**Kick-off: wall-mounted air curtain for small doorways**

Our dealers supply food shops, kitchens and small cold rooms that work with the door open. They want an air curtain that keeps cooled air in and dust and insects out. We plan 8,000 a year.

**Air**
- Cover a door opening 750 mm wide, with the unit centred above it.
- Deliver at least 1,000 m³/h at top speed.
- Reach a mean outlet speed of 11 m/s.
- Let the user aim the jet by hand, at least 25° each way from straight down. The setting must hold, and the part that is moved must take a 30 N push at the end of its travel.

**Place**
- Stay within 1,000 mm long, 240 mm high and 220 mm deep off the wall, not counting the power cord and its entry.
- Weigh 15 kg at most. One fitter hangs it alone, on M10 wall anchors.
- Hang with its lower edge at least 2.3 m above the floor, indoors, at 0 to 40 °C. Many walls are light partitions, so it must not make them hum.

**Power and control**
- Run on 230 V, 50 Hz from an earthed CEE 7/4 socket, drawing 200 W at most.
- Offer three speeds, set on the unit and from our stock infrared handset. Show the chosen speed.
- Meet IEC 60335-1 and 60335-2-80, and IP20.

**Service**
- The motor must be replaceable from the front while the body stays on the wall.

**Cost**
- Aim for a factory cost of 80 dollars. Tooling has to pay back at this volume, so think twice about any large dedicated tool.

Processes and suppliers are open. Please come back with a layout, the sums behind it, and a plain list of what falls short.

**Design reasoning**

**What the jet asks for**

1,000 m³/h is 0.28 m³/s, to be spread over a door's width in a flat sheet. A jet at 11 m/s carries 0.6 × 11² = 73 Pa of dynamic pressure.

Axial fans are the first candidate. Within 220 mm of depth they can be about 200 mm across, with a tip speed of 14 m/s at 1,350 rpm. Such a fan makes roughly 30 Pa, and its round streams would still have to be squeezed into a slot. A cross-flow wheel blows a flat sheet along its whole length, so I choose that.

**One long wheel or two short ones**

A single wheel with its motor at one end gives an unbroken jet. At the 1,000 mm limit, a 130 mm motor bay and 12 mm end spaces leave 846 mm. That jet sits 65 mm off centre and stops 17 mm short of one jamb. The wheel is also long: with the same section and ends, twice the length has a quarter of the bending frequency.

I put one double-shaft motor in the middle and a wheel on each side. The weight is then central and one motor serves both wheels. The price is 140 mm between the wheels with no direct flow. A free jet widens by about 1 in 5 on each side, so the two sheets should meet some 350 mm below the outlet.

**Wheel size and flow**

The blade tips run on 120 mm, and the bladed part of each wheel is 354 mm long. Tip speed is π × 0.12 × 22.5 = 8.5 m/s. With an assumed flow coefficient of 0.43, the flow is 0.43 × 0.12 × 0.708 × 8.5 = 0.31 m³/s, or 1,110 m³/h. The same section scaled up round a 150 mm wheel would stand about 230 mm off the wall, which is too deep.

Each wheel is six identical ABS segments with 20% glass fibre, welded ultrasonically. One mould then makes 96,000 pieces a year, which suits the cost aim better than assembling separate blades. Spring clips balance each wheel in two planes.

**Shaping the air passage**

The scroll starts about 7 mm from the wheel's rim and opens to 38 mm behind the wheel. The liner's tongue stands 4.6 mm from the rim on the other side and keeps air from circling back.

The liner then narrows the outlet to 53 mm. Over the blades' length, the mean speed there would be 0.31 / (0.0532 × 0.708) = 8.2 m/s. Reaching 11 m/s takes a 40 mm throat, and the vane's end supports keep the liner from closing it that far. So a bent steel ramp on the wall side, one for each wheel, closes the throat to 39.6 mm: 0.31 / (0.0396 × 0.708) = 11 m/s. The ramps come off for the lock bolts. Tests must set their final height, since a narrower throat also costs flow: at 1,000 m³/h it would have to be 0.278 / (11 × 0.708) = 0.036 m.

The intake has 260 slots and 840 holes, all 4.5 mm wide, so a 12 mm test finger stays out. Their 0.055 m² takes the flow at 5.6 m/s. The unit hangs at 2.3 m or higher, but a hand on the vane could still reach the wheels through an open outlet. So a wire guard is screwed in before each wheel, behind the lock bolts, where it stays on while the body is hung. Its 6 mm gaps let in only the tip of the test finger, and the wheel is 14 mm further in. The wires stand across a quarter of the throat's height, which will cost some flow.

**A vane that stays where it is put**

The vane must not ring at the fan's 22.5 Hz. A solid aluminium strip 5 mm thick and 844 mm long would ring at about 16 Hz, and the fan would pass through that on every start. A hollow teardrop extrusion with 1 mm walls, 10 mm thick at the pivot, comes to about 34 Hz.

At each end a wave washer, pressed 0.5 mm at 40 N/mm, gives 20 N. With friction of 0.2 at two faces per end, the vane holds 20 × 0.2 × (5.5 + 4.8) × 2 = 82 N·mm. I estimate weight and air at 25 N·mm. In the narrower throat the air beside the vane speeds up from about 10 to 15 m/s, which makes this at most 25 × 1.5² = 56 N·mm. Pegs in curved slots stop it at 30° each way.

A 30 N push at mid-span bends the vane to about 42 MPa. If one peg takes the whole stop load, it carries 30 × 29 / 17 = 51 N, or about 6 MPa in bending.

**Holding the motor without shaking the wall**

Rubber rings on the motor's bosses sit in a 3 mm steel cradle. Pairs of bolted straps squeeze them by 16%, and that friction must take the motor's reaction, 150 / 141 = 1.06 N·m at its rating, or 35 N a ring at the boss's 15 mm radius. The grip of aged rubber is to be tested. A brace joins the cradle's uprights, and a 2 mm tray spreads the load into the 0.8 mm chassis. The wall hooks stand close beside this tray and near the end panels.

The wheels' outer ends run on 6 mm stubs in self-aligning sintered bushes, each in a rubber seat. The bushes cost less than ball bearings and let the stubs slide as the wheels grow warm.

**Hanging and opening it**

Bolting the body straight to the wall would make the fitter hold 12 kg while finding the anchors. A separate plate goes up first on eight M10 anchors, and the closed body drops onto four hooks. Their 35° ramps draw it to the plate. If only two hooks carry, each takes 63 N, or 110 N square to the ramp. At 4 mm from the crease, that is 440 / 11.25 = 39 MPa. Four M5 bolts, reached through the outlet, lock the body. The two outlet ramps then slide in over them, and four more such bolts hold these.

The cover hooks into the roof and has two screws. The end panels are slotted to the front. With the cover, end caps, bearing holders and straps off and the leads freed, motor and wheels lift out together.

**Speed control**

An electronically controlled motor would strain the cost aim. A capacitor-run motor with three tapped speeds needs only relays. A button comes through an overlay on the unit's underside, beside windows for an infrared receiver and three lamps. The mains parts stand in the middle bay, with the power board in a flame-retardant ABS box. The cord, motor and cover each have their own earth point.

**Making 8,000 a year**

- Cover, chassis, scrolls, liner, ramps, tray and wall plate are turret punched and bent. This needs no 900 mm dies, but asks for few bend radii, corner reliefs and holes clear of bends.
- End panels are drawn, with rounded corners.
- The cover, end panels, chassis, ramps and wall plate would keep square cut edges, which can hurt the fitter or a hand on the vane. They are deburred and brushed round after cutting, which costs one more operation.
- The guards are welded from 2 mm wire and bent strip, and zinc plated.
- The cradle comes from a progressive die.
- ABS parts are injection moulded with draft and cored bosses. Rubber parts are compression moulded.
- Hubs are turned, stubs cold headed and ground, and the vane sawn from extrusion.
- Motor, bushes, transformer, capacitor, cord, gland and fasteners are bought.

**Order of assembly**

1. Press the ramps' nuts into the chassis, weld in the scrolls and tray, and coat it with the threads plugged.
2. Fit cradle, electrics and cord, then guards, liner and end panels.
3. Weld and balance the wheels, push them onto the motor, and lay this drive in the cradle.
4. Close the straps, connect the leads and fit the box lid.
5. Fit bearings, vane and end caps.
6. Hook on the finished cover and screw it down.

**Check against the brief**

- **750 mm opening:** the blades reach 427 mm each side of centre, past both jambs. The gap in the middle will probably stay open for some 350 mm down: guides that turn the jets inward must be worked out, then tested with smoke.
- **1,000 m³/h:** 1,110 by calculation; to be tested, since the flow coefficient is assumed and the guards and the narrower throat may take more than that 11% margin. Before release, the wheel's pressure must be set against the jet's 73 Pa plus the losses at intake, guards and vane.
- **11 m/s:** 11 in the throat by calculation, at 1,110 m³/h; to be tested with the flow. At 1,000 m³/h the mean would fall to 0.278 / (0.0396 × 0.708) = 9.9 m/s.
- **Aim of 25° each way:** the vane tilts 30° each way. How far the jet follows it, the holding and the 30 N push are to be tested.
- **Size:** met, 900 × 216 × 191 mm over the screw heads, within 1,000 × 240 × 220.
- **15 kg:** 12.6 kg for the body and 2 kg for the wall plate make 14.6 kg by calculation. That leaves only 0.4 kg, so it is to be weighed with the bought motor.
- **One fitter, M10 anchors:** the plate's 11 mm slots take the anchors. Lifting 12.6 kg onto the hooks alone is to be tried.
- **200 W:** the motor is rated at 150 W; its maker must confirm that this is input, since as shaft power it would need 75% efficiency. The input is to be tested. The cord has the CEE 7/4 plug.
- **Three speeds, handset, display:** the motor has three taps and the cover has windows for three lamps. The lamps, infrared receiver and relays aren't in the model yet and must be added to its bare boards; then the response to our handset is to be tested.
- **Safety standards and IP20:** the standards are to be tested. IP20 is met by the sizes: a 12.5 mm ball stops at the guards' 6 mm gaps and at the intake's 4.5 mm openings.
- **0 to 40 °C:** to be tested. A stub tip has 2.4 mm to its end cap, but I estimate only 0.4 mm on a long, warm wheel.
- **No hum:** to be tested. I estimate the motor's lengthwise sway at 27 to 31 Hz and the casing's ends at 30 Hz, not far above 22.5. The rings' twist stiffness must be worked out too, to keep the motor's 100 Hz torque ripple from the wall.
- **Motor replaced from the front:** missed in part. The motor lifts out forward with the body on the wall, but the end caps and bearing holders unscrew from the sides, so both ends need room for a screwdriver. The holders must slide in and be screwed from the front, which takes wider slots in the end panels. It has to be worked out how panels cut that wide still hold the wheels' ends firmly, and how the holders pass behind the end caps.
- **80 dollars:** not costed. The shared segment mould, punched sheet, plain bushes and tapped motor serve it. Quotes must also show whether the moulds, the end panels' drawing tools and the cradle's die pay back at 8,000 a year.

Two more weak spots remain. The cover's earth and control leads must never be made longer, or they could reach a wheel; a clip that holds them back must be added. The control box's lead notches shut off in the mould on only 1° of draft, which will wear; the wall needs more slope there.

The model that follows does not yet have the lamps, infrared receiver and relays, the guides for the jets, the clip for the leads, the steeper notch wall or the bearing holders fitted from the front. These hold up its release, unless you tell us that you can do without the last.

design.py (build123d, millimetres) builds the pieces and their assembly, and ends with product, the parts list, where each made piece names the folder of its shop programs. Its other words: bodies: what moves as one, the first standing still; joins: how the copies of a body hold; joints: a tree, each at 0 in the pose drawn; holds_by: the pair that keeps a setting, or hand, or load; flexible: thin and springy; stops: copies that meet at the end of a range; followers: pushed along until they touch; cables: drawn only; order: each copy with the way it comes from, and how far; show: about six seconds of the product at work; stands: false if it is held, hung or bolted down; mounted: what a wall, door or bench holds; bends: pressed aside as the other moves; in_place: wound, tied or threaded where it sits; yearly: how many are made in a year; spec: the ratings, loads, sizes and flows of such a product; turn: leaves its place by turning. Part 1 of 2:

FILE: design.py
"""Cross-flow air curtain, 900 mm, lying on its wall plate: air enters from +z and leaves toward -y."""
from math import asin, cos, degrees, radians, sin, tan

from build123d import *

SIDES = (-1, 1)
UPRIGHT = (Align.CENTER, Align.CENTER, Align.MIN)
WALL, DRAFT = 2, 1  # mouldings
CLEAR = {2.9: 3.2, 3: 3.4, 3.5: 4, 4.2: 4.5}  # holes for ISO 1478 tapping screws and M3; the largest also passes M4
PILOT = {2.9: 2.3, 3.5: 2.7, 4.2: 3.2}

# Casing
LENGTH, HEIGHT, SHEET = 900, 210, 0.8
END, MID, FOLD = LENGTH / 2, SHEET / 2, 1.5 * SHEET  # FOLD: bend radius in the middle of the sheet
BACK, OUTLET, CREASE = 16, 83, 128
FLOOR, ROOF = BACK + SHEET, HEIGHT - 2 * SHEET  # inner faces of the chassis
CREST, BOW_R, BOW_ANGLE = (176, 185), 170, 31
EAVE = CREST[1] - (HEIGHT - MID - CREST[0])  # foot of the top facet
HEM, SKIRT, RIM = 9, 133, 149
COLUMNS, COLUMN_PITCH, ROWS, ROW_PITCH, FIRST_ROW = 13, 62.7, 20, 7.25, 79
SLOT, VENT, VENT_PITCH = 36.5, 4.5, 7.5
FLANGE_X, FRONT_SCREW_Z = END - 5.5, 94.5
CATCH_X, CATCH_Z, CATCH_W, CATCH_L, CATCH_SLOT = (-390, -130, 130, 390), SKIRT - 2, 20, 7, (22, 3)  # the cover hooks into the roof
FLOOR_SCREW_Y, ROOF_SCREW_Z = (40, 165), (58, 115)

# End panels and caps
WEB, PANEL_SHEET, PANEL_CORNER, PANEL_DRAW = 438, 1, 5, 2
CAP_SCREWS, WELL, CAP_RELIEF = [(25, 120), (48, 41), (190, 36), (186, 156)], 9, 0.7

# Air passage: about 1110 m3/h at 1350 rpm and a flow coefficient of 0.43, so a mean of 11 m/s in the throat and 15 beside the vane.
# Wire guards keep a hand on the vane away from the wheels. Ramps close the throat to 39.6 mm, and come off for the lock bolts.
AXIS_Y, AXIS_Z = 120, 117
SCROLL_X, SCROLL_LENGTH, SCROLL_Y, SCROLL_R, SCROLL_WRAP, SHELF = 251.5, 372, 109, 84, 110, 137
JIG_X, JIG_Z, JIG_HOLE = 160, 143.5, 4  # pins hold the scroll here for welding
THROAT, THROAT_Y = 70, 24  # the liner narrows the outlet up to here, where the jet leaves it
TONGUE_Y, TONGUE_Z, TONGUE_LEAN, TONGUE_R = 72, 95, 35, 3
LINER_TAB, LINER_SCREW_Y, LINER_SCREW_Z = (28, 58, 86), (35, 49), 79
BAY, BAY_Y = 65, (52, 206)
TRAY, CHEEK, BAY_LIP, BAY_SCREWS = 2, 82, 17, [(-40, 43), (40, 43)]
DECK, TRAY_FOLD, TRAY_RELIEF = FLOOR + TRAY, 1.5 * TRAY, 2 * TRAY + 0.5  # DECK: the bay's floor
LINER_GAP = (BAY + 0.5, BAY_Y[0] - TRAY)  # x and y from which the liner leaves the bay open
TIE_Z, TIE_SPAN, TIE_HOLE = 44, 13, 4.5
GUARD_LENGTH, GUARD_Y, GUARD_FOOT, GUARD_LIP, GUARD_WIRE = 371, 61, 80, 24, 2
GUARD_ROWS, GUARD_POSTS = (31, 39, 47, 55, 63), (-183, -122, -61, 0, 61, 122, 183)  # 6 mm gaps, also to lip and liner
GUARD_SCREWS = [(x, 74) for x in (-150, 0, 150)]
RAMP_Y, RAMP_CREST, RAMP_SCREWS = (9, 24, 60), 30.2, [(x, 16) for x in (-130, 130)]
GUARD_HOLES, RAMP_HOLES = ([(s * SCROLL_X + x, y) for s in SIDES for x, y in places] for places in (GUARD_SCREWS, RAMP_SCREWS))

# Wall plate. Hooks and bolts stand close beside the motor bay and the end panels, which carry the drive.
PLATE_LENGTH, PLATE_SHEET, PLATE_Y = 870, 1.5, (40, 66, 174, 210)
ANCHORS, ANCHOR_SLOT = [(x, y) for x in (-390, -110, 110, 390) for y in (92, 146)], (24, 11)  # for M10 anchors
MOUNT_X = (-416, -85, 85, 416)
HOOK_Y, HOOK_W, HOOK_L, HOOK_RISE, HOOK_WINDOW = 188, 30, 14, 35, (34, 17)
LOCK_Y, LOCK_SLOT = 52, (10, 6.5)  # the bolts are reached through the outlet, behind the vane
CLINCH_HOLE = 6.4  # for M5 self-clinching nuts

# Drive
MOTOR_D, MOTOR_L = 95, 82
BOSS_D, SHOULDER_D, SHAFT_D, SHAFT_FLAT = 30, 12, 10, 4.5
RING_X, RING_D, RING_W, SEAT_D = 49, 44, 10, 39
RING_FREE_D, RING_FREE_BORE = 45.4, 28.8
CRADLE_SHEET, CRADLE_BEND, CRADLE_FOOT, CRADLE_NECK, CRADLE_HEAD, CRADLE_PILOT = 3, 4, 56, 36, 43, 8
CRADLE_SCREWS = [(x, y) for x in (-35, 35) for y in (-20, 20)]
BRACE_SHEET, BRACE_Y, BRACE_Z, BRACE_H, BRACE_FLANGE = 1.5, 112, 50.5, 33, 16
LUG_DROP, STRAP_WRAP, STRAP_SCREW_Z, STRAP_WINDOW = 18, 78, 29, (3.6, 10)
WHEEL_X, SEGMENTS, SEGMENT = 70, 6, 59
DISC_D, DISC_BORE, DISC, POCKET = 122, 91, 2.6, 1
BLADES, BLADE_ROOT, BLADE_R, BLADE_ARC, BLADE, BLADE_DRAFT = 32, 48, 11, 72, 2.1, 0.5
RIDGE_W, RIDGE_H, RIDGE_TAPER = 0.8, 0.4, 35  # energy directors for the ultrasonic welds
WELD_SINK = 0.2  # each ridge melts so far into the next piece
WELD_SEAM = RIDGE_H - WELD_SINK  # the room beside the ridge, which its melt fills
BLADE_L = SEGMENT - DISC + POCKET - WELD_SEAM
CLIP_Z, CLIP_W, CLIP_SHEET, CLIP_ARC = 30, 8, 0.3, 30
WHEEL_END = WHEEL_X + DISC + WELD_SEAM + SEGMENTS * SEGMENT
HUB_D, HUB_COLLAR, HUB_Z, HUB_LEAD, SET_SCREW_Z = 16, 20, (-9.5, -1.5, 11), 0.3, -5.5
CUSHION_D, CUSHION_BORE, KEY_R, KEY_D = 44, 28, 18, 4
STUB_D, STUB_HEAD, STUB_Z = 6, 9, (-6, -4, 19.5)  # the tip stays clear of the end cap on a long, warm wheel
BUSH_D, BUSH_L, BUSH_BORE = 13, 7, 6.03
CUP_D, CUP_L, CUP_DRAW, CUP_MOUTH, HOLDER_D, HOLDER_PCD, HOLDER_TURN = 17, 8, 2, 10, 42, 32, 30

# Vane
PIVOT_Y, PIVOT_Z, SWING = 32, 50.5, 30
VANE_CHORD, VANE_TAIL_R = 34, 2.5
VANE_NOSE_R, VANE_WALL = 5, 1  # thick enough to ring at 34 Hz, well above the fan's 22.5
VANE_SPAN = VANE_CHORD - VANE_NOSE_R - VANE_TAIL_R
VANE_TAPER = degrees(asin((VANE_NOSE_R - VANE_TAIL_R) / VANE_SPAN))
SUPPORT_X, SUPPORT_SIZE = 427, (52, 35)
PLUG_L, PLUG_WALL = 11.5, 1.5
PLUG_END, END_PLAY, RIB_D, RIB_L, WAVE, SHIM = 3, 0.7, 1, 5, 0.7, 0.3
PLUG_GAP = WAVE + 2 * SHIM
VANE_LENGTH = 2 * (SUPPORT_X - PLUG_GAP - PLUG_END - END_PLAY)
PIN_D, PIN_L, PEG_D, PEG_R = 7.8, 6, 6, 17
SUPPORT_SCREWS = [(-13, -10), (-13, 10)]

# Controls
PANEL_Z, OVERLAY, FILM, RECESS = 109.5, (101, 25), 0.3, 0.8
RECESS_SIZE = (OVERLAY[0] + 0.5, OVERLAY[1] + 0.5)
LAMP_X, EYE_X, BUTTON_X, BUTTON_D = (-10.3, 0, 10.3), -21, 22, 12.5
WINDOWS = [(EYE_X, 8), *[(x, 4.8) for x in LAMP_X]]
STUD_X, STUD_HOLE, STUD_FLANGE, STANDOFF, BOARD = 38, 3.7, 0.8, 7, 1.6
SWITCH_H, SWITCH_GAP, SWITCH_TRAVEL = 4.3, 0.35, 0.25
STROKE = SWITCH_GAP + SWITCH_TRAVEL
PAD_D, PAD_BORE, PAD, BUTTON_FLANGE = 16, 10, 6, 1.5
CONTROL_BOARD, LEAD_AT = (86, 26), (-29.5, 0)

# Electrics in the motor bay
BOX_Y, BOX_SIZE, BOX_H, BOARD_Z, NOTCH = 177, (116, 56), 36, 12, (14, 6)
BOX_SCREWS, LID_SCREWS = [(-28, -19), (28, -19)], [(-53.5, 0), (53.5, 0)]
POWER_BOARD, BOARD_SCREWS = (98, 49), [(x, y) for x in (-44.5, 44.5) for y in (-20, 20)]
TERMINAL_Y, TERMINAL_PITCH, PRIMARY_X, MAINS_X, MOTOR_X = 18, 2 * 3.96, 25.5, 7.5, -26.5  # VH headers, every second pin
SECONDARY_AT, SIGNAL_AT = (40, -9), (-44.5, -7.5)
NOTCH_X = (SIGNAL_AT[0], MOTOR_X + 1.5 * TERMINAL_PITCH, SECONDARY_AT[0])
TRANSFORMER_AT, TRANSFORMER_HOLES, CAPACITOR_AT, CAPACITOR_HOLE = (32, 70), 46, (-30, 70), -25
GLAND_AT, GLAND_HOLE = (0, 95), 16.2  # M16 x 1.5 gland
EARTH_X, EARTH_Z, BOND_Z = 35, 95, 115
EARTHS = [(-EARTH_X, EARTH_Z), (EARTH_X, EARTH_Z), (-EARTH_X, BOND_Z)]  # for cord, motor and cover
DECK_SCREWS = [*[(TRANSFORMER_AT[0] + s * TRANSFORMER_HOLES / 2, TRANSFORMER_AT[1]) for s in SIDES], (CAPACITOR_AT[0] + CAPACITOR_HOLE, CAPACITOR_AT[1])]
DECK_WASHER = 0.4  # toothed, on the transformer's thin feet
BOX_HOLES = [(x, BOX_Y + y) for x, y in BOX_SCREWS]
BLOCK_PITCH = 7.5  # the cord's screw terminals


def polar(r, angle):
    return Vector(r * cos(radians(angle)), r * sin(radians(angle)))


def folded(corners, radius):
    """The middle line of a bent sheet's section."""
    with BuildLine() as section:
        FilletPolyline(*corners, radius=radius)
    return section.wire()


def sheet(line, thickness, width, plane=Plane.YZ):
    """Sheet metal along a middle line, equally wide on both sides of the plane."""
    with BuildPart() as part:
        with BuildSketch(plane):
            trace(line.edges(), thickness)
        extrude(amount=width / 2, both=True)
    return part.part


def on_sheet(line, distance):
    """The plane that touches a sheet at a distance along its section."""
    at, way = line @ (distance / line.length), line % (distance / line.length)
    return Plane((0, at.X, at.Y), (1, 0, 0), (0, -way.Y, way.X))


def boss(d, z0, z1, places=((0, 0),), draft=DRAFT, mode=Mode.ADD):
    """Round bosses, or cored holes, that taper from d at z0 toward z1."""
    height = abs(z1 - z0)
    with Locations([Location((x, y, z0), (0 if z1 > z0 else 180, 0, 0)) for x, y in places]):
        Cone(d / 2, d / 2 - height * tan(radians(draft)), height, align=UPRIGHT, mode=mode)


def pierce(plane, d, places):
    """Holes through the sheet that lies at the plane."""
    with Locations(plane), Locations(list(places)):
        Cylinder(d / 2, 5, mode=Mode.SUBTRACT)


def cover_corners():
    crease, crest = Vector(MID, CREASE), Vector(CREST)
    peak = crease + (crest - crease).rotate(Axis.Z, BOW_ANGLE) / (2 * cos(radians(BOW_ANGLE)))
    return [(MID, OUTLET), crease, peak, crest, (HEIGHT - MID, EAVE), (HEIGHT - MID, CATCH_Z), (HEIGHT - MID - CATCH_L, CATCH_Z)]


def cover_line():
    return folded(cover_corners(), [FOLD, BOW_R, FOLD, FOLD, FOLD])


def catch_gaps():
    """From and to which x the cover's skirt is cut back between its catches."""
    edges = [-END - 2, *[x + s * CATCH_W / 2 for x in CATCH_X for s in SIDES], END + 2]
    return list(zip(edges[::2], edges[1::2]))


def make_front_cover():
    line = cover_line()
    with BuildPart() as cover:
        add(sheet(line, SHEET, LENGTH))
        for x0, x1 in catch_gaps():
            with Locations((x0, HEIGHT, SKIRT)):
                Box(x1 - x0, 3 * CATCH_L, CATCH_L, align=(Align.MIN, Align.CENTER, Align.MAX), mode=Mode.SUBTRACT)
        for y, mode in ((RECESS + SHEET, Mode.ADD), (RECESS, Mode.SUBTRACT)):  # embossed seat of the overlay
            with BuildSketch(Plane.XZ.offset(-y)), Locations((0, PANEL_Z)):
                SlotOverall(*RECESS_SIZE)
            extrude(amount=RECESS, taper=-45, mode=mode)
        for x, d in (*WINDOWS, (BUTTON_X, BUTTON_D)):
            pierce(Plane.XZ, d, [(x, PANEL_Z)])
        pierce(Plane.XZ, CLEAR[4.2], [(s * FLANGE_X, FRONT_SCREW_Z) for s in SIDES])
        with BuildSketch(*[on_sheet(line, FIRST_ROW + row * ROW_PITCH).offset(-SHEET) for row in range(ROWS)]):  # intake
            with GridLocations(COLUMN_PITCH, 0, COLUMNS, 1):
                SlotOverall(SLOT, VENT)
            with GridLocations(COLUMN_PITCH, 0, COLUMNS + 1, 1), GridLocations(VENT_PITCH, 0, 3, 1):
                Circle(VENT / 2)
        extrude(amount=2 * SHEET, mode=Mode.SUBTRACT, clean=False)
    return cover.part


def chassis_line():
    with BuildLine() as section:
        hem = Line((HEM, BACK + MID - 2 * FOLD), (FOLD + MID, BACK + MID - 2 * FOLD))
        lip = JernArc(hem @ 1, hem % 1, FOLD, -180)
        FilletPolyline(lip @ 1, (ROOF + MID, BACK + MID), (ROOF + MID, RIM), radius=FOLD)
    return section.wire()


def hook_windows():
    rise = radians(HOOK_RISE)
    lintel = HOOK_Y + (SHEET + PLATE_SHEET / 2 * (1 + 1 / cos(rise))) / tan(rise) + 0.1  # this coated edge rests on the hooks' ramps
    return [(x, lintel - HOOK_WINDOW[1] / 2) for x in MOUNT_X]


def catch_slots():
    return [(x, CATCH_Z + FOLD - CATCH_SLOT[1] / 2) for x in CATCH_X]


def make_chassis():
    floor, roof = Plane.XY.offset(FLOOR), Plane.XZ.offset(-ROOF)
    with BuildPart() as chassis:
        add(sheet(chassis_line(), SHEET, LENGTH))
        pierce(floor, CLEAR[4.2], [(s * FLANGE_X, y) for s in SIDES for y in FLOOR_SCREW_Y] + [(x, AXIS_Y + y) for x, y in CRADLE_SCREWS])
        pierce(floor, CLEAR[3.5], DECK_SCREWS + BOX_HOLES)
        pierce(floor, CLEAR[4.2], GUARD_HOLES)
        pierce(floor, CLINCH_HOLE, RAMP_HOLES)
        pierce(roof, CLEAR[4.2], [(s * FLANGE_X, z) for s in SIDES for z in ROOF_SCREW_Z] + EARTHS)
        pierce(roof, GLAND_HOLE, [GLAND_AT])
        with BuildSketch(floor):
            with Locations(hook_windows()):
                Rectangle(*HOOK_WINDOW)
            with Locations([(x, LOCK_Y) for x in MOUNT_X]):
                SlotOverall(*LOCK_SLOT)
        with BuildSketch(roof), Locations(catch_slots()):
            Rectangle(*CATCH_SLOT)
        extrude(amount=2 * SHEET, both=True, mode=Mode.SUBTRACT)
    return chassis.part


def scroll_line():
    knee = Vector(SCROLL_Y + SCROLL_R * tan(radians(SCROLL_WRAP / 2)), FLOOR + MID)
    nose = knee + polar((SHELF - knee.Y) / sin(radians(SCROLL_WRAP)), SCROLL_WRAP)
    return folded([(SCROLL_Y - 18, knee.Y), knee, nose, (ROOF - MID, SHELF), (ROOF - MID, RIM)], [SCROLL_R, FOLD, FOLD])


def make_scroll():
    with BuildPart() as scroll:
        add(sheet(scroll_line(), SHEET, SCROLL_LENGTH))
        pierce(Plane.XZ.offset(-ROOF), JIG_HOLE, [(s * JIG_X, JIG_Z) for s in SIDES])
    return scroll.part


def liner_line():
    z = THROAT + MID
    tip = TONGUE_Y - (TONGUE_Z - z) * tan(radians(TONGUE_LEAN))
    return folded([(SHEET + MID, OUTLET + 10), (SHEET + MID, OUTLET + 1), (THROAT_Y, z), (TONGUE_Y, z), (tip, TONGUE_Z)], [FOLD, FOLD, TONGUE_R])


def liner_tabs():
    x, top = WEB - MID, LINER_TAB[2]
    return folded([(-x, top), (-x, THROAT + MID), (x, THROAT + MID), (x, top)], FOLD)


def make_liner():
    near, far, _ = LINER_TAB
    with BuildPart() as liner:
        add(sheet(liner_line(), SHEET, 2 * (WEB - 3 * SHEET)))
        add(sheet(liner_tabs(), SHEET, far - near, Plane.XZ.offset(-(near + far) / 2)))
        with Locations((0, LINER_GAP[1], THROAT)):  # leads are laid in here, with their plugs on
            Box(2 * LINER_GAP[0], TONGUE_Y, TONGUE_Z, align=(Align.CENTER, Align.MIN, Align.CENTER), mode=Mode.SUBTRACT)
        for s in SIDES:
            pierce(Plane.YZ.offset(s * WEB), CLEAR[4.2], [(y, LINER_SCREW_Z) for y in LINER_SCREW_Y])
        pierce(Plane.XY.offset(THROAT), CLEAR[4.2], BAY_SCREWS)
    return liner.part


def bay_line():
    y, low, high = BAY_Y[0] + TRAY / 2, FLOOR + TRAY / 2, THROAT - TRAY / 2
    return folded([(BAY_Y[1], low), (y, low), (y, high), (y - BAY_LIP, high)], TRAY_FOLD)


def bay_cheeks():
    x, low = BAY - TRAY / 2, FLOOR + TRAY / 2
    return folded([(-x, CHEEK), (-x, low), (x, low), (x, CHEEK)], TRAY_FOLD)


def make_bay_wall():
    near, far = BAY_Y[0] + TRAY_RELIEF, BAY_Y[1]
    floor = Plane.XY.offset(DECK)
    with BuildPart() as bay:  # a stiff tray: the motor rocks on it at about 41 Hz, well above the fan's 22.5
        add(sheet(bay_line(), TRAY, 2 * (BAY - TRAY_RELIEF)))
        add(sheet(bay_cheeks(), TRAY, far - near, Plane.XZ.offset(-(near + far) / 2)))
        pierce(floor, CLEAR[4.2], [(x, AXIS_Y + y) for x, y in CRADLE_SCREWS])
        pierce(floor, CLEAR[3.5], BOX_HOLES)
        pierce(floor, 3, DECK_SCREWS)  # tapped M3
        pierce(Plane.XY.offset(THROAT), 4, BAY_SCREWS)  # tapped M4
        pierce(Plane.XZ.offset(-BAY_Y[0]), TIE_HOLE, [(s * TIE_SPAN / 2, TIE_Z) for s in SIDES])
    return bay.part


def make_outlet_guard():
    foot, post_y = FLOOR + PANEL_SHEET / 2, GUARD_Y + PANEL_SHEET / 2 + GUARD_WIRE / 2 - 0.2  # the welds sink in a little
    with BuildPart() as guard:
        add(sheet(folded([(GUARD_FOOT, foot), (GUARD_Y, foot), (GUARD_Y, GUARD_LIP)], 1.5 * PANEL_SHEET), PANEL_SHEET, GUARD_LENGTH))
        pierce(Plane.XY.offset(FLOOR), PILOT[4.2], GUARD_SCREWS)
        with Locations([(x, post_y, GUARD_LIP - 4) for x in GUARD_POSTS]):
            Cylinder(GUARD_WIRE / 2, GUARD_ROWS[-1] + GUARD_WIRE - GUARD_LIP + 4, align=UPRIGHT)
        with Locations([Location((0, post_y - GUARD_WIRE + 0.3, z), (0, 90, 0)) for z in GUARD_ROWS]):
            Cylinder(GUARD_WIRE / 2, GUARD_LENGTH)
    return guard.part


def make_outlet_ramp():
    near, crest, far = RAMP_Y
    line = folded([(near, FLOOR + MID), (crest, FLOOR + MID), (crest, RAMP_CREST), (far, GUARD_LIP + MID)], FOLD)
    with BuildPart() as ramp:  # passes over the lock bolts' heads
        add(sheet(line, SHEET, GUARD_LENGTH))
        pierce(Plane.XY.offset(FLOOR), 5.5, RAMP_SCREWS)
    return ramp.part


def end_outline(inset=0):
    """The casing's inner section, made smaller by the inset."""
    peak, crest = (corner - (0, 1) for corner in cover_corners()[2:4])
    corners = [(ROOF, FLOOR), (ROOF, EAVE), crest, peak, (SHEET, CREASE - 1), (SHEET, FLOOR)]
    with BuildSketch() as outline:
        with BuildLine():
            FilletPolyline(*corners, radius=[BOW_R if corner is peak else PANEL_CORNER for corner in corners], close=True)
        make_face()
        if inset:
            offset(amount=-inset)
    return outline.sketch


def panel_holes():
    """Diameter and place of each hole in an end panel's web."""
    axis = Vector(AXIS_Y, AXIS_Z)
    return [*[(PILOT[3.5], axis + polar(HOLDER_PCD / 2, HOLDER_TURN + a)) for a in (0, 120, 240)],
            *[(CLEAR[4.2], Vector(y, LINER_SCREW_Z)) for y in LINER_SCREW_Y],
            *[(CLEAR[3.5], Vector(PIVOT_Y + y, PIVOT_Z + z)) for y, z in SUPPORT_SCREWS],
            *[(PILOT[3.5], Vector(at)) for at in CAP_SCREWS]]

def make_right_end_panel():
    with BuildPart() as panel:
        extrude(end_outline(), END - WEB, dir=(0, 0, 1))
        fillet(panel.edges().group_by(Axis.Z)[0], PANEL_DRAW + PANEL_SHEET)
        offset(amount=-PANEL_SHEET, openings=panel.faces().sort_by(Axis.Z)[-1])
        for d, at in panel_holes():
            pierce(Plane.XY, d, [at])
        with BuildSketch():  # open to the front, so that motor and wheels lift out as one
            SlotCenterPoint((AXIS_Y, CREST[1]), (AXIS_Y, AXIS_Z), CUP_MOUTH)
        extrude(amount=END - WEB, mode=Mode.SUBTRACT)
        pierce(Plane.XZ.offset(-FLOOR), PILOT[4.2], [(y, FLANGE_X - WEB) for y in FLOOR_SCREW_Y])
        pierce(Plane.YZ.offset(ROOF), PILOT[4.2], [(z, FLANGE_X - WEB) for z in ROOF_SCREW_Z])
        pierce(Plane.YZ.offset(SHEET), PILOT[4.2], [(FRONT_SCREW_Z, FLANGE_X - WEB)])
    return panel.part


def make_left_end_panel():
    return mirror(make_right_end_panel(), Plane.XZ)


def make_right_end_cap():
    depth = END - WEB - PANEL_SHEET
    with BuildPart() as cap:
        extrude(Pos(Z=-WALL) * end_outline(PANEL_SHEET + 0.4), WALL, dir=(0, 0, 1))
        boss(WELL + 3.5, -WALL, -depth, CAP_SCREWS)
        boss(WELL, 0, WALL - depth, CAP_SCREWS, mode=Mode.SUBTRACT)
        boss(CUP_D + 4, -WALL, CAP_RELIEF - WALL, [(AXIS_Y, AXIS_Z)], 60, Mode.SUBTRACT)  # room for the bearing
        pierce(Plane.XY.offset(-depth), CLEAR[3.5], CAP_SCREWS)
    return cap.part


def make_left_end_cap():
    return mirror(make_right_end_cap(), Plane.XZ)


def plate_line():
    (a, b, c, d), rail, web = PLATE_Y, BACK - PLATE_SHEET / 2, PLATE_SHEET / 2
    return folded([(a, rail), (b, rail), (b, web), (c, web), (c, rail), (d, rail)], 1.5 * PLATE_SHEET)


def make_wall_plate():
    hook = folded([(-1, 0), (0, 0), polar(HOOK_L, HOOK_RISE)], PLATE_SHEET)
    with BuildPart() as plate:
        add(sheet(plate_line(), PLATE_SHEET, PLATE_LENGTH))
        pierce(Plane.XY.offset(BACK), CLINCH_HOLE, [(x, LOCK_Y) for x in MOUNT_X])
        with BuildSketch(), Locations(ANCHORS):
            SlotOverall(*ANCHOR_SLOT)
        extrude(amount=PLATE_SHEET, mode=Mode.SUBTRACT)
        with Locations([(x, HOOK_Y, BACK - PLATE_SHEET / 2) for x in MOUNT_X]):  # lanced hooks: their ramps draw the body to the rail
            Box(HOOK_W, HOOK_L, PLATE_SHEET, align=(Align.CENTER, Align.MIN, Align.CENTER), mode=Mode.SUBTRACT)
            add(sheet(hook, PLATE_SHEET, HOOK_W))
    return plate.part


def cradle_line():
    foot = DECK + CRADLE_SHEET / 2 - AXIS_Z
    return folded([(-RING_X, 0), (-RING_X, foot), (RING_X, foot), (RING_X, 0)], CRADLE_BEND + CRADLE_SHEET / 2)


def cradle_edge():
    """Half of an upright from its foot to the horn of the seat: y, z from the motor's axis, and corner radius."""
    foot, neck, head, hook = CRADLE_FOOT / 2, CRADLE_NECK / 2, CRADLE_HEAD / 2, RING_D / 2 + SHEET + 0.6
    return [(foot, -85, 10), (neck, -28, 10), (neck, -LUG_DROP, 1.5), (hook, -LUG_DROP, 0.4), (hook, -LUG_DROP - 1.5, 1),
            (foot, -LUG_DROP - 1.5, 1.5), (foot, -LUG_DROP + 6, 2), (head, -LUG_DROP + 6, 1.5), (head, -8, 0)]

def make_cradle():
    half = [(CRADLE_FOOT / 2, -AXIS_Z, 0), *cradle_edge()]
    corners = half + [(-y, z, r) for y, z, r in reversed(half)]
    with BuildPart() as cradle:
        add(sheet(cradle_line(), CRADLE_SHEET, CRADLE_FOOT + 2, Plane.XZ))
        with BuildSketch(Plane.YZ):
            with BuildLine():
                edge = FilletPolyline([c[:2] for c in corners], radius=[c[2] for c in corners[1:-1]])
                Line(edge @ 1, edge @ 0)
            make_face()
            Circle(SEAT_D / 2, mode=Mode.SUBTRACT)
        extrude(amount=BAY, both=True, mode=Mode.INTERSECT)
        pierce(Plane.XY.offset(DECK + CRADLE_SHEET / 2 - AXIS_Z), CLEAR[4.2], CRADLE_SCREWS)
        Hole(CRADLE_PILOT / 2)
    return cradle.part


def brace_line():
    x = RING_X - (CRADLE_SHEET + BRACE_SHEET) / 2
    return folded([(-x, BRACE_FLANGE), (-x, 0), (x, 0), (x, BRACE_FLANGE)], 1.5 * BRACE_SHEET)


def make_cradle_brace():
    return sheet(brace_line(), BRACE_SHEET, BRACE_H)  # keeps the uprights square, and lifts their sway to 29 Hz


def strap_line():
    r = RING_D / 2 + MID
    reach = r * tan(radians(STRAP_WRAP / 2))
    ear = Vector(r, reach) + polar((r - MID) / sin(radians(STRAP_WRAP)), 90 + STRAP_WRAP)  # the ears of a pair meet
    return folded([(r, -LUG_DROP - 4), (r, reach), ear, (MID, STRAP_SCREW_Z + 5)], [r, FOLD])


def make_clamp_strap():
    with BuildPart() as strap:
        add(sheet(strap_line(), SHEET, RING_W))
        with Locations((0, RING_D / 2, -LUG_DROP)):
            Box(STRAP_WINDOW[0], 4, STRAP_WINDOW[1], align=UPRIGHT, mode=Mode.SUBTRACT)
        pierce(Plane.XZ, CLEAR[4.2], [(0, STRAP_SCREW_Z)])
    return strap.part


def make_damping_ring():
    with BuildPart() as ring:  # at its free size: straps and motor boss squeeze it 16%
        Cylinder(RING_FREE_D / 2, RING_W)
        Cylinder(RING_D, CRADLE_SHEET + 0.1, mode=Mode.SUBTRACT)
        Cylinder(SEAT_D / 2, RING_W)
        Hole(RING_FREE_BORE / 2)
    return ring.part


def make_motor():
    with BuildPart() as motor:
        Cylinder(MOTOR_D / 2, MOTOR_L)
        fillet(motor.edges().filter_by(GeomType.CIRCLE), 8)
        Cylinder(MOTOR_D, 24, mode=Mode.SUBTRACT)
        Cylinder(MOTOR_D / 2 - 1.5, 24)  # stator stack between the end shields
        Cylinder(BOSS_D / 2 + 3, 2 * RING_X - RING_W)
        Cylinder(BOSS_D / 2, 2 * RING_X + RING_W)
        Hole(SHOULDER_D / 2 + 0.02)
    return motor.part


def make_motor_shaft():
    length = 2 * (WHEEL_X + HUB_Z[2] + 2)
    with BuildPart() as shaft:  # 10 mm ends with flats; the hubs are pushed home on its shoulders
        Cylinder(SHAFT_D / 2 - 0.015, length)
        chamfer(shaft.edges().filter_by(GeomType.CIRCLE), 0.5)
        Cylinder(SHOULDER_D / 2, 2 * (WHEEL_X + HUB_Z[0]))
        with Locations([(SHAFT_FLAT + 1, 0, s * length / 2) for s in SIDES]):
            Box(2, SHAFT_D, 42, mode=Mode.SUBTRACT)
    return shaft.part


def camber():
    """A forward-curved blade's middle line, radial at its inner edge."""
    with BuildLine(mode=Mode.PRIVATE):
        return JernArc((BLADE_ROOT, 0), (1, 0), BLADE_R, -BLADE_ARC)


def blade_section(thickness, start=0):
    with BuildSketch() as section:
        SlotArc(camber().trim(start, 1), thickness)
    return section.sketch


def blade_thickness(height):
    return BLADE - 2 * height * tan(radians(BLADE_DRAFT))


SOCKET = blade_thickness(SEGMENT - DISC)  # pockets and grooves centre the blade ends without play


def make_wheel_segment():
    with BuildPart() as blade:
        extrude(blade_section(BLADE), BLADE_L, dir=(0, 0, 1), taper=BLADE_DRAFT)
        extrude(Pos(Z=BLADE_L) * blade_section(RIDGE_W), RIDGE_H, dir=(0, 0, 1), taper=RIDGE_TAPER)
    with BuildPart() as segment:
        Cylinder(DISC_D / 2, DISC, align=UPRIGHT)
        Hole(DISC_BORE / 2)
        with BuildSketch(), PolarLocations(0, BLADES, 180 / BLADES):  # pockets for the next segment's blades, half a pitch on
            add(blade_section(SOCKET))
        extrude(amount=POCKET, mode=Mode.SUBTRACT)
        with Locations((0, 0, DISC)), PolarLocations(0, BLADES):
            add(blade.part)
    return segment.part


def make_balance_clip():
    gap, start = blade_thickness(CLIP_Z - DISC), 1 - CLIP_ARC / BLADE_ARC
    with BuildPart() as clip:  # sprung over a blade's outer edge; its barbs are left off
        with BuildSketch():
            add(blade_section(gap + 2 * CLIP_SHEET, start))
            add(blade_section(gap), mode=Mode.SUBTRACT)
            with Locations(Location(camber() @ start, CLIP_ARC - BLADE_ARC)):
                Rectangle(4, 4, align=(Align.MAX, Align.CENTER), mode=Mode.SUBTRACT)
        extrude(amount=CLIP_W / 2, both=True)
    return clip.part


def end_disc():
    """Closes a wheel: the groove centres blade ends, the spigot a segment's ring."""
    rim, root = (camber() @ 1).length + SOCKET / 2, BLADE_ROOT - SOCKET / 2
    with BuildPart() as disc:
        Cylinder(DISC_D / 2, DISC, align=UPRIGHT)
        with BuildSketch(Plane.XY.offset(DISC)):
            Circle(rim)
            Circle(root, mode=Mode.SUBTRACT)
        extrude(amount=-POCKET, mode=Mode.SUBTRACT)
        with BuildSketch(Plane.XY.offset(DISC)):
            Circle(DISC_BORE / 2)
            Circle(DISC_BORE / 2 - 1.4, mode=Mode.SUBTRACT)
        extrude(amount=2)
        chamfer(disc.faces().sort_by(Axis.Z)[-1].outer_wire().edges(), 0.4)
        with BuildSketch(Plane.XZ), Locations(((DISC_BORE / 2 + root) / 2, DISC)):  # ridge for the ring's weld
            Trapezoid(RIDGE_W, RIDGE_H, 90 - RIDGE_TAPER, align=(Align.CENTER, Align.MIN))
        revolve()
    return disc.part


def make_hub_disc():
    with BuildPart() as disc:
        add(end_disc())
        Hole(CUSHION_BORE / 2)
        with PolarLocations(KEY_R, 6):
            Hole(KEY_D / 2)
    return disc.part


def make_hub():
    start, shoulder, end = HUB_Z
    with BuildPart() as hub:  # knurled under the cushion
        with Locations((0, 0, start)):
            Cylinder(HUB_COLLAR / 2, shoulder - start, align=UPRIGHT)
            Cylinder(HUB_D / 2, end - start, align=UPRIGHT)
        chamfer(hub.edges().sort_by(Axis.Z)[-1], 0.5)
        Hole(SHAFT_D / 2)  # H7, for the motor's 10 mm shaft
        chamfer(hub.faces().sort_by(Axis.Z)[0].inner_wires()[0].edges(), HUB_LEAD)
        with Locations(Location((0, 0, SET_SCREW_Z), (0, 90, 0))):  # tapped M4
            Cylinder(4 / 2, HUB_COLLAR, align=UPRIGHT, mode=Mode.SUBTRACT)
    return hub.part


def make_hub_cushion():
    lip = -HUB_Z[1]
    with BuildPart() as cushion:  # keyed through the disc's holes
        with Locations((0, 0, -lip)):
            Cylinder(CUSHION_D / 2, DISC + 2 * lip, align=UPRIGHT)
        boss(HUB_D + 6, DISC + lip, HUB_Z[2] - 2, draft=2)
        Hole(HUB_D / 2)
        add(make_hub_disc(), mode=Mode.SUBTRACT)
    return cushion.part


def make_stub_shaft():
    start, shoulder, end = STUB_Z
    with BuildPart() as stub:  # head and knurl anchor it in the disc
        with Locations((0, 0, start)):
            Cylinder(STUB_HEAD / 2, shoulder - start, align=UPRIGHT)
            Cylinder(STUB_D / 2, end - start, align=UPRIGHT)
        chamfer(stub.edges().sort_by(Axis.Z)[-1], 0.5)
    return stub.part


STUB_IN_DISC = Location((0, 0, DISC), (180, 0, 0))


def make_stub_disc():
    with BuildPart() as disc:
        add(end_disc())
        boss(STUB_HEAD + 4, DISC, DISC - STUB_Z[0])
        boss(STUB_HEAD + 3, 0, -3)
        fillet(disc.edges().filter_by(GeomType.CIRCLE).filter_by(lambda e: e.radius < STUB_HEAD).sort_by(Axis.Z)[1:3], 1)
        add(make_stub_shaft().moved(STUB_IN_DISC), mode=Mode.SUBTRACT)
    return disc.part


def make_bush():
    with BuildPart() as bush:
        Sphere(BUSH_D / 2)
        Cylinder(BUSH_D, BUSH_L, mode=Mode.INTERSECT)
        Hole(BUSH_BORE / 2)
    return bush.part


def make_bearing_seat():
    with BuildPart() as seat:  # 0.3 larger than its holder
        Cylinder((CUP_D + 0.3) / 2, CUP_L, align=UPRIGHT)
        fillet(seat.edges().sort_by(Axis.Z)[-1], CUP_DRAW)
        with Locations((0, 0, CUP_L / 2)):
            Sphere(BUSH_D / 2 - 0.2, mode=Mode.SUBTRACT)
        Hole(CUP_MOUTH / 2 + 0.3)
    return seat.part


def holder_line(radius):
    z, r, top = MID, CUP_D / 2 + MID, CUP_L + MID
    return folded([(radius, z), (r, z), (r, top), (0, top)], CUP_DRAW + MID)


def make_bearing_holder():
    with BuildPart() as holder:
        with BuildSketch(Plane.XZ):
            trace(holder_line(HOLDER_D / 2).edges(), SHEET)
        revolve()
        Hole(CUP_MOUTH / 2 - 1)
        with PolarLocations(HOLDER_PCD / 2, 3):
            Hole(CLEAR[3.5] / 2)
    return holder.part


def vane_section(grow=0):
    """A teardrop with its nose on the pivot, facing the fan."""
    nose, tail = polar(VANE_NOSE_R + grow, -90 - VANE_TAPER), polar(VANE_TAIL_R + grow, -90 - VANE_TAPER) - (VANE_SPAN, 0)
    with BuildSketch() as section:
        with BuildLine():
            flank = Line(tail, nose)
            front = TangentArc(nose, (nose.X, -nose.Y), tangent=flank % 1)
            back = Line(front @ 1, (tail.X, -tail.Y))
            TangentArc(back @ 1, tail, tangent=back % 1)
        make_face()
    return section.sketch


def make_vane():
    with BuildPart() as vane:
        with BuildSketch():
            add(vane_section())
            add(vane_section(-VANE_WALL), mode=Mode.SUBTRACT)
        extrude(amount=VANE_LENGTH / 2, both=True)
    return vane.part


def make_vane_plug():
    ribs = [polar(VANE_NOSE_R - x * sin(radians(VANE_TAPER)) + RIB_D / 2 - 0.045, s * (90 + VANE_TAPER)) - (x, 0)
            for x in (3, VANE_SPAN - 3) for s in SIDES]
    with BuildPart() as plug:
        with BuildSketch(Plane.XY.offset(-PLUG_END)):  # end plate, with a tail for the stop peg
            add(vane_section(PLUG_WALL))
            SlotCenterPoint((PEG_R / 2, 0), (PEG_R, 0), 2 * PEG_D)
        extrude(amount=PLUG_END, taper=DRAFT)
        for grow, taper, mode in ((PLUG_WALL, 0.5, Mode.ADD), (0.2, -0.5, Mode.SUBTRACT)):
            with BuildSketch(Plane.XY.offset(-PLUG_END)):
                add(vane_section(grow))
            extrude(amount=PLUG_END - PLUG_L, taper=taper, mode=mode)
        with Locations((0, 0, -PLUG_END - RIB_L)), Locations(ribs):
            Cylinder(RIB_D / 2, RIB_L, align=UPRIGHT)  # crush ribs, 0.23 tight on the coated vane
        boss(PIN_D, 0, PLUG_GAP + PIN_L, draft=0.5)
        boss(PILOT[3.5], PLUG_GAP + PIN_L, -PLUG_END, draft=0.5, mode=Mode.SUBTRACT)
        boss(PEG_D, 0, PLUG_GAP + WALL, [(PEG_R, 0)])
        boss(PEG_D - 3.6, PLUG_GAP + WALL, -1, [(PEG_R, 0)], mode=Mode.SUBTRACT)
    return plug.part


def make_vane_support():
    depth = WEB - SUPPORT_X
    with BuildPart() as support:
        for inset, mode in ((0, Mode.ADD), (WALL, Mode.SUBTRACT)):
            with BuildSketch(Plane.XY.offset(depth)):
                RectangleRounded(SUPPORT_SIZE[0] - 2 * inset, SUPPORT_SIZE[1] - 2 * inset, 1)
            extrude(amount=inset - depth, taper=DRAFT, mode=mode)
        fillet(support.edges().filter_by_position(Axis.Z, WALL - 0.1, WALL + 0.1), 0.5)
        boss(PIN_D + 4, WALL, PIN_L)
        boss(PIN_D + 0.3, 0, PIN_L, draft=0.5, mode=Mode.SUBTRACT)
        boss(7.4, WALL, depth, SUPPORT_SCREWS)
        boss(PILOT[3.5], depth, 1.5, SUPPORT_SCREWS, 0.5, Mode.SUBTRACT)
        with BuildSketch():  # the slot's ends stop the vane
            with BuildLine(mode=Mode.PRIVATE):
                track = CenterArc((0, 0), PEG_R, 0.7 - SWING, 2 * (SWING - 0.7))
            SlotArc(track, PEG_D + 0.4)
        extrude(amount=WALL, mode=Mode.SUBTRACT)
    return support.part


def make_overlay():
    with BuildPart() as overlay:
        with BuildSketch():
            SlotOverall(*OVERLAY)
        extrude(amount=FILM)
        for x, d in (*WINDOWS, (BUTTON_X, BUTTON_D)):
            pierce(Plane.XY, d, [(x, 0)])
    return overlay.part


def make_lens_frame():
    posts = [(s * STUD_X, 0) for s in SIDES]
    with BuildPart() as frame:
        with BuildSketch():
            RectangleRounded(CONTROL_BOARD[0] + 2, 22, 4)
        extrude(amount=-WALL)
        for x, d in WINDOWS:
            with Locations((x, 0)):
                Cylinder(d / 2 - 0.2, SHEET + FILM, align=UPRIGHT)
        boss(8.6, -WALL, -STANDOFF, posts)
        boss(5.6, 0, -STANDOFF, posts, mode=Mode.SUBTRACT)
        pierce(Plane.XY, PAD_D + 1, [(BUTTON_X, 0)])
    return frame.part


def make_button():
    with BuildPart() as button:
        Cylinder(BUTTON_D / 2 - 0.25, SHEET + FILM + STROKE + 0.2, align=UPRIGHT)
        fillet(button.edges().sort_by(Axis.Z)[-1], 0.3)
        boss(BUTTON_D + 3, 0, -BUTTON_FLANGE)
        boss(5, -BUTTON_FLANGE, SWITCH_H + SWITCH_GAP - STANDOFF)  # at rest it stands clear of the switch
    return button.part


def make_button_pad():
    return make_washer(PAD_BORE, PAD_D, PAD)  # soft foam (25 kPa at 25%) at its free height: squeezed by 0.5, it holds the button out


def make_switch():
    with BuildPart() as switch:
        Box(6, 6, 3.5, align=UPRIGHT)
        with Locations((0, 0, 2 - SWITCH_TRAVEL)):
            Cylinder(1.8, 3, align=UPRIGHT, mode=Mode.SUBTRACT)
    return switch.part


def make_switch_plunger():
    with BuildPart() as plunger, Locations((0, 0, 2)):
        Cylinder(1.75, SWITCH_H - 2, align=UPRIGHT)
    return plunger.part


def bare_board(size, d, holes):
    with BuildPart() as board:
        with BuildSketch():
            Rectangle(*size)
        extrude(amount=BOARD)
        pierce(Plane.XY, d, holes)
    return board.part


def make_control_board():
    return bare_board(CONTROL_BOARD, STUD_HOLE, [(s * STUD_X, 0) for s in SIDES])


def make_power_board():
    return bare_board(POWER_BOARD, CLEAR[2.9], BOARD_SCREWS)


def make_control_box():
    length, width = BOX_SIZE
    with BuildPart() as box:
        for inset, mode in ((0, Mode.ADD), (WALL, Mode.SUBTRACT)):
            with BuildSketch(Plane.XY.offset(BOX_H)):
                RectangleRounded(length - 2 * inset, width - 2 * inset, 4 - inset)
            extrude(amount=inset - BOX_H, taper=DRAFT, mode=mode)
        fillet(box.edges().filter_by_position(Axis.Z, WALL - 0.1, WALL + 0.1), 0.8)
        boss(6.4, WALL, BOARD_Z, BOARD_SCREWS)
        boss(PILOT[2.9], BOARD_Z, WALL, BOARD_SCREWS, 0.5, Mode.SUBTRACT)
        boss(7.2, WALL, BOX_H, LID_SCREWS, 0.5)
        boss(PILOT[2.9], BOX_H, BOX_H - 10, LID_SCREWS, 0.5, Mode.SUBTRACT)
        boss(4.4, 0, BOX_H - 11.5, LID_SCREWS, mode=Mode.SUBTRACT)
        boss(7.4, WALL, BOARD_Z - 2, BOX_SCREWS)  # closed, so that the screws stay away from the board
        boss(PILOT[3.5], 0, BOARD_Z - 3.4, BOX_SCREWS, 0.5, Mode.SUBTRACT)
        with BuildSketch(Plane.XZ.offset(width / 4)), Locations([(x, BOX_H) for x in NOTCH_X]):  # notches for leads
            Trapezoid(*NOTCH, 85, rotation=180, align=(Align.CENTER, Align.MIN))
        extrude(amount=width, mode=Mode.SUBTRACT)
    return box.part


def make_box_lid():
    length, width = BOX_SIZE
    with BuildPart() as lid:
        with BuildSketch():
            RectangleRounded(length, width, 4)
            with Locations((MAINS_X + BLOCK_PITCH / 2, width / 2)):  # goes round the cord's cores once they are connected
                RectangleRounded(NOTCH[0], width - 2 * TERMINAL_Y + 6, 2, mode=Mode.SUBTRACT)
        extrude(amount=WALL)
        pierce(Plane.XY, CLEAR[2.9], LID_SCREWS)
    return lid.part


def make_transformer():
    with BuildPart() as transformer:  # EI35 core in a clamp frame
        Box(TRANSFORMER_HOLES + 8, 15, SHEET, align=UPRIGHT)
        Box(36, 15, 31, align=UPRIGHT)
        with Locations((0, 0, 5)):
            Box(24, 30, 21, align=UPRIGHT)
        pierce(Plane.XY, CLEAR[3], [(s * TRANSFORMER_HOLES / 2, 0) for s in SIDES])
    return transformer.part


def make_capacitor():
    with BuildPart() as capacitor:
        Box(38, 20, 30, align=UPRIGHT)
        with Locations((CAPACITOR_HOLE + 1, 0)):
            Box(12, 10, WALL, align=UPRIGHT)
        pierce(Plane.XY, CLEAR[3], [(CAPACITOR_HOLE, 0)])
    return capacitor.part


def make_screw(d, length, head, height, point=0.8):
    with BuildPart() as screw:  # pan head with a cross recess
        Cylinder(head / 2, height, align=UPRIGHT)
        fillet(screw.edges().sort_by(Axis.Z)[-1], 0.55 * height)
        with BuildSketch(Plane.XZ, Plane.YZ):
            Polygon((-0.3 * head, height), (0, 0.2 * height), (0.3 * head, height), align=None)
        extrude(amount=d / 9, both=True, mode=Mode.SUBTRACT)
        with Locations((0, 0, point * d - length)):
            Cylinder(d / 2, length - point * d, align=UPRIGHT)
        boss(d, point * d - length, -length, draft=26.5)
    return screw.part

def make_flange_bolt():
    with BuildPart() as bolt:  # DIN 6921 M5 x 10
        with BuildSketch():
            RegularPolygon(8 / 2, 6, major_radius=False)
        extrude(amount=5.4)
        Cylinder(11.8 / 2, 1, align=UPRIGHT)
        Cylinder(5 / 2, 10, align=(Align.CENTER, Align.CENTER, Align.MAX))
        chamfer(bolt.edges().sort_by(Axis.Z)[0], 0.5)
    return bolt.part


def make_set_screw():
    with BuildPart() as screw:
        Cylinder(2, 6, align=(Align.CENTER, Align.CENTER, Align.MAX))
        chamfer(screw.edges().sort_by(Axis.Z)[0], 0.45)
        with BuildSketch():
            RegularPolygon(1, 6, major_radius=False)
        extrude(amount=-2, mode=Mode.SUBTRACT)
    return screw.part


def make_nut(d, flats, height):
    with BuildPart() as nut:
        with BuildSketch():
            RegularPolygon(flats / 2, 6, major_radius=False)
        extrude(amount=height)
        Hole(d / 2)
    return nut.part


def make_lock_nut(d, flats, height):
    with BuildPart() as nut:  # with a nylon insert
        Cylinder(0.47 * flats, height, align=UPRIGHT)
        fillet(nut.edges().sort_by(Axis.Z)[-1], d / 8)
        add(make_nut(d, flats, 0.8 * d))
        Hole(d / 2)
    return nut.part


def make_clinch_nut(shank=0.9):
    with BuildPart() as nut:
        Cylinder(8.7 / 2, 2, align=UPRIGHT)
        Cylinder(CLINCH_HOLE / 2, 2 * shank)
        Hole(5 / 2)
    return nut.part


def make_washer(bore, d, thickness):
    with BuildPart() as washer:
        Cylinder(d / 2, thickness, align=UPRIGHT)
        Hole(bore / 2)
    return washer.part


def make_weld_stud(d, length):
    with BuildPart() as stud:
        Cylinder((d + 1.5) / 2, STUD_FLANGE, align=UPRIGHT)
        Cylinder(d / 2, length, align=UPRIGHT)
    return stud.part


def make_earth_terminal():
    with BuildPart() as terminal:
        add(make_washer(4.3, 8, SHEET))
        with Locations((9, 0)):
            Box(11, 3.5, SHEET, align=UPRIGHT)
        with Locations((12, 0)):
            Box(6, 3.5, 3, align=UPRIGHT)
    return terminal.part


def make_gland():
    with BuildPart() as gland:
        add(make_nut(7, 19, 3.5))
        for d, z, height in ((16, -8, 8), (15.2, 3.5, 2), (21.2, 5.5, 19.5)):
            with Locations((0, 0, z)):
                Cylinder(d / 2, height, align=UPRIGHT)
        fillet(gland.edges().sort_by(Axis.Z)[-1], 4)
        Hole(3.5)
    return gland.part


def make_cable_tie():
    loop = TRAY + 4.2
    with BuildPart() as tie:  # closed and cut off, without its ratchet
        with BuildSketch(), Locations((0, loop / 2)):
            RectangleRounded(TIE_SPAN + 1, loop + 2, 1.3)
            RectangleRounded(TIE_SPAN - 1, loop, 0.3, mode=Mode.SUBTRACT)
        extrude(amount=1.8, both=True)
        with Locations((0, loop + 2.5)):
            Box(5, 4, 5)
    return tie.part


def make_mains_plug():
    with BuildPart() as plug:  # CEE 7/4
        Cylinder(18.25, 18, align=UPRIGHT)  # its two earth clips and guide lugs are left off
        boss(26, 0, -28, draft=15)
        with GridLocations(19, 0, 2, 1):
            Cylinder(2.4, 37, align=UPRIGHT)
    return plug.part


def facing(at, way, x_dir=(1, 0, 0)):
    return Plane(at, x_dir, way).location


def outward(side, x, y=AXIS_Y, z=AXIS_Z):
    """A place on the left (-1) or right (1), with its z pointing away from the middle."""
    return facing((side * x, y, z), (side, 0, 0), (0, 1, 0))


UP, DOWN, FRONT, REAR, LEFT, RIGHT = (0, 0, 1), (0, 0, -1), (0, -1, 0), (0, 1, 0), (-1, 0, 0), (1, 0, 0)
FLIP = Rot(180, 0, 0)
PANEL = facing((0, RECESS + SHEET, PANEL_Z), FRONT)  # the back of the overlay's seat
BOX = Pos(0, BOX_Y, DECK)
PLUG_AT = (190, 236, 18.25)
FACET = facing((-EARTH_X, (CREST[0] + HEIGHT - MID) / 2, (CREST[1] + EAVE) / 2), (0, -1, -1)) * Pos(Z=MID)  # inside the cover's top
STACK = [outward(1, x + WELD_SEAM + i * SEGMENT) * Rot(Z=i * 180 / BLADES) for x in (-WHEEL_END, WHEEL_X + DISC) for i in range(SEGMENTS)]

# Each welded wheel is balanced in two planes to ISO 21940 G6.3 (19 g mm); the machine says which blades take the clips
CLIPS = {n: STACK[n - 1] * Rot(Z=blade * 360 / BLADES) * Pos(Z=CLIP_Z) for n, blade in ((1, 2), (SEGMENTS, 21), (SEGMENTS + 1, 26), (2 * SEGMENTS, 0))}

if __name__ == "__main__":
    scroll, strap, ring, segment = make_scroll(), make_clamp_strap(), make_damping_ring(), make_wheel_segment()
    hub, cushion, hub_disc, stub, stub_disc = make_hub(), make_hub_cushion(), make_hub_disc(), make_stub_shaft(), make_stub_disc()
    bush, seat, holder, plug, support = make_bush(), make_bearing_seat(), make_bearing_holder(), make_vane_plug(), make_vane_support()
    st42, st35, st35_short, st29 = make_screw(4.2, 9.5, 8, 3.5), make_screw(3.5, 9.5, 6.6, 2.9), make_screw(3.5, 6.5, 6.6, 2.9), make_screw(2.9, 9.5, 5.5, 2.4)
    m3, m4, m4_long = (make_screw(*size, 0.12) for size in ((3, 6, 5.6, 2.4), (4, 8, 8, 3.1), (4, 12, 8, 3.1)))
    m3_nut, m4_nut, clinch_nut, set_screw, stud = make_lock_nut(3, 5.5, 4), make_lock_nut(4, 7, 5), make_clinch_nut(), make_set_screw(), make_weld_stud(3, 16)
    shim, retainer, terminal = make_washer(8, 14, SHIM), make_washer(3.7, 11, 0.8), make_earth_terminal()
    wave_washer = make_washer(8.4, 14, WAVE)
    m3_washer, m4_washer = make_washer(3.2, 6, DECK_WASHER), make_washer(4.3, 8, 0.5)  # toothed
    bolt, clip = make_flange_bolt(), make_balance_clip()
    guard, ramp, ramp_nut = make_outlet_guard(), make_outlet_ramp(), make_clinch_nut(0.7)  # a short shank for the chassis' thin sheet
    roof_earths = [facing((x, ROOF, z), FRONT, way) for (x, z), way in zip(EARTHS, (DOWN, UP, RIGHT))]
    earths = [*roof_earths, FACET * Pos(Z=STUD_FLANGE)]
    hubs = [outward(s, WHEEL_X) * Rot(Z=90 * s) for s in SIDES]
    stubs = [outward(s, WHEEL_END) for s in SIDES]
    pivots = [outward(s, SUPPORT_X, PIVOT_Y, PIVOT_Z) for s in SIDES]
    assembly = Compound(children=[
        Location() * make_chassis(),  # Chassis-1
        Location() * make_front_cover(),  # Front cover-1
        Location() * make_liner(),  # Liner-1
        Location() * make_bay_wall(),  # Bay wall-1
        Location() * make_wall_plate(),  # Wall plate-1
        *[Pos(s * SCROLL_X, 0) * scroll for s in SIDES],  # Scroll
        *[Pos(s * SCROLL_X, 0) * guard for s in SIDES],  # Outlet guard
        *[Pos(s * SCROLL_X, 0) * ramp for s in SIDES],  # Outlet ramp
        outward(-1, WEB, 0, 0) * make_left_end_panel(),  # Left end panel-1
        outward(1, WEB, 0, 0) * make_right_end_panel(),  # Right end panel-1
        outward(-1, END, 0, 0) * make_left_end_cap(),  # Left end cap-1
        outward(1, END, 0, 0) * make_right_end_cap(),  # Right end cap-1
        Pos(0, AXIS_Y, AXIS_Z) * make_cradle(),  # Cradle-1
        facing((0, BRACE_Y, BRACE_Z), REAR, UP) * make_cradle_brace(),  # Cradle brace-1
        outward(1, 0) * make_motor(),  # Motor-1
        outward(1, 0) * Rot(Z=90) * make_motor_shaft(),  # Motor shaft-1
        *[outward(s, RING_X) * ring for s in SIDES],  # Damping ring
        *[Pos(s * RING_X, AXIS_Y, AXIS_Z) * Rot(Z=a) * strap for s in SIDES for a in (0, 180)],  # Clamp strap
        *[at * segment for at in STACK],  # Wheel segment
        *[at * clip for at in CLIPS.values()],  # Balance clip
        *[at * hub_disc for at in hubs],  # Hub disc
        *[at * cushion for at in hubs],  # Hub cushion
        *[at * hub for at in hubs],  # Hub
        *[at * Location((SHAFT_FLAT + 6, 0, SET_SCREW_Z), (0, 90, 0)) * set_screw for at in hubs],  # Set screw
        *[at * STUB_IN_DISC * stub_disc for at in stubs],  # Stub disc
        *[at * stub for at in stubs],  # Stub shaft
        *[outward(s, WEB + PANEL_SHEET + CUP_L / 2) * bush for s in SIDES],  # Bush
        *[outward(s, WEB + PANEL_SHEET) * seat for s in SIDES],  # Bearing seat
        *[outward(s, WEB + PANEL_SHEET) * Rot(Z=s * HOLDER_TURN) * holder for s in SIDES],  # Bearing holder
        outward(1, 0, PIVOT_Y, PIVOT_Z) * make_vane(),  # Vane-1
        *[at * Pos(Z=-PLUG_GAP) * plug for at in pivots],  # Vane plug
        *[at * support for at in pivots],  # Vane support
        *[at * Pos(Z=z) * shim for z in (-PLUG_GAP, -SHIM) for at in pivots],  # Shim
        *[at * Pos(Z=-WAVE - SHIM) * wave_washer for at in pivots],  # Wave washer
        *[at * Pos(Z=PIN_L) * retainer for at in pivots],  # Pivot washer
        *[at * Pos(Z=PIN_L + 0.8) * st35 for at in pivots],  # Pivot screw
        PANEL * Pos(Z=SHEET) * make_overlay(),  # Overlay-1
        PANEL * make_lens_frame(),  # Lens frame-1
        PANEL * Pos(BUTTON_X, 0) * make_button(),  # Button-1
        PANEL * Pos(BUTTON_X, 0, -STANDOFF) * make_button_pad(),  # Button pad-1
        PANEL * Pos(BUTTON_X, 0, -STANDOFF) * make_switch(),  # Switch-1
        PANEL * Pos(BUTTON_X, 0, -STANDOFF) * make_switch_plunger(),  # Switch plunger-1
        PANEL * Pos(Z=-STANDOFF - BOARD) * make_control_board(),  # Control board-1
        *[PANEL * Pos(s * STUD_X, 0) * FLIP * stud for s in SIDES],  # Weld stud
        *[PANEL * Pos(s * STUD_X, 0, -STANDOFF - BOARD) * FLIP * m3_nut for s in SIDES],  # Board nut
        BOX * make_control_box(),  # Control box-1
        BOX * Pos(Z=BOX_H) * make_box_lid(),  # Box lid-1
        BOX * Pos(Z=BOARD_Z) * make_power_board(),  # Power board-1
        Pos(*TRANSFORMER_AT, DECK) * make_transformer(),  # Transformer-1
        Pos(*CAPACITOR_AT, DECK) * make_capacitor(),  # Capacitor-1
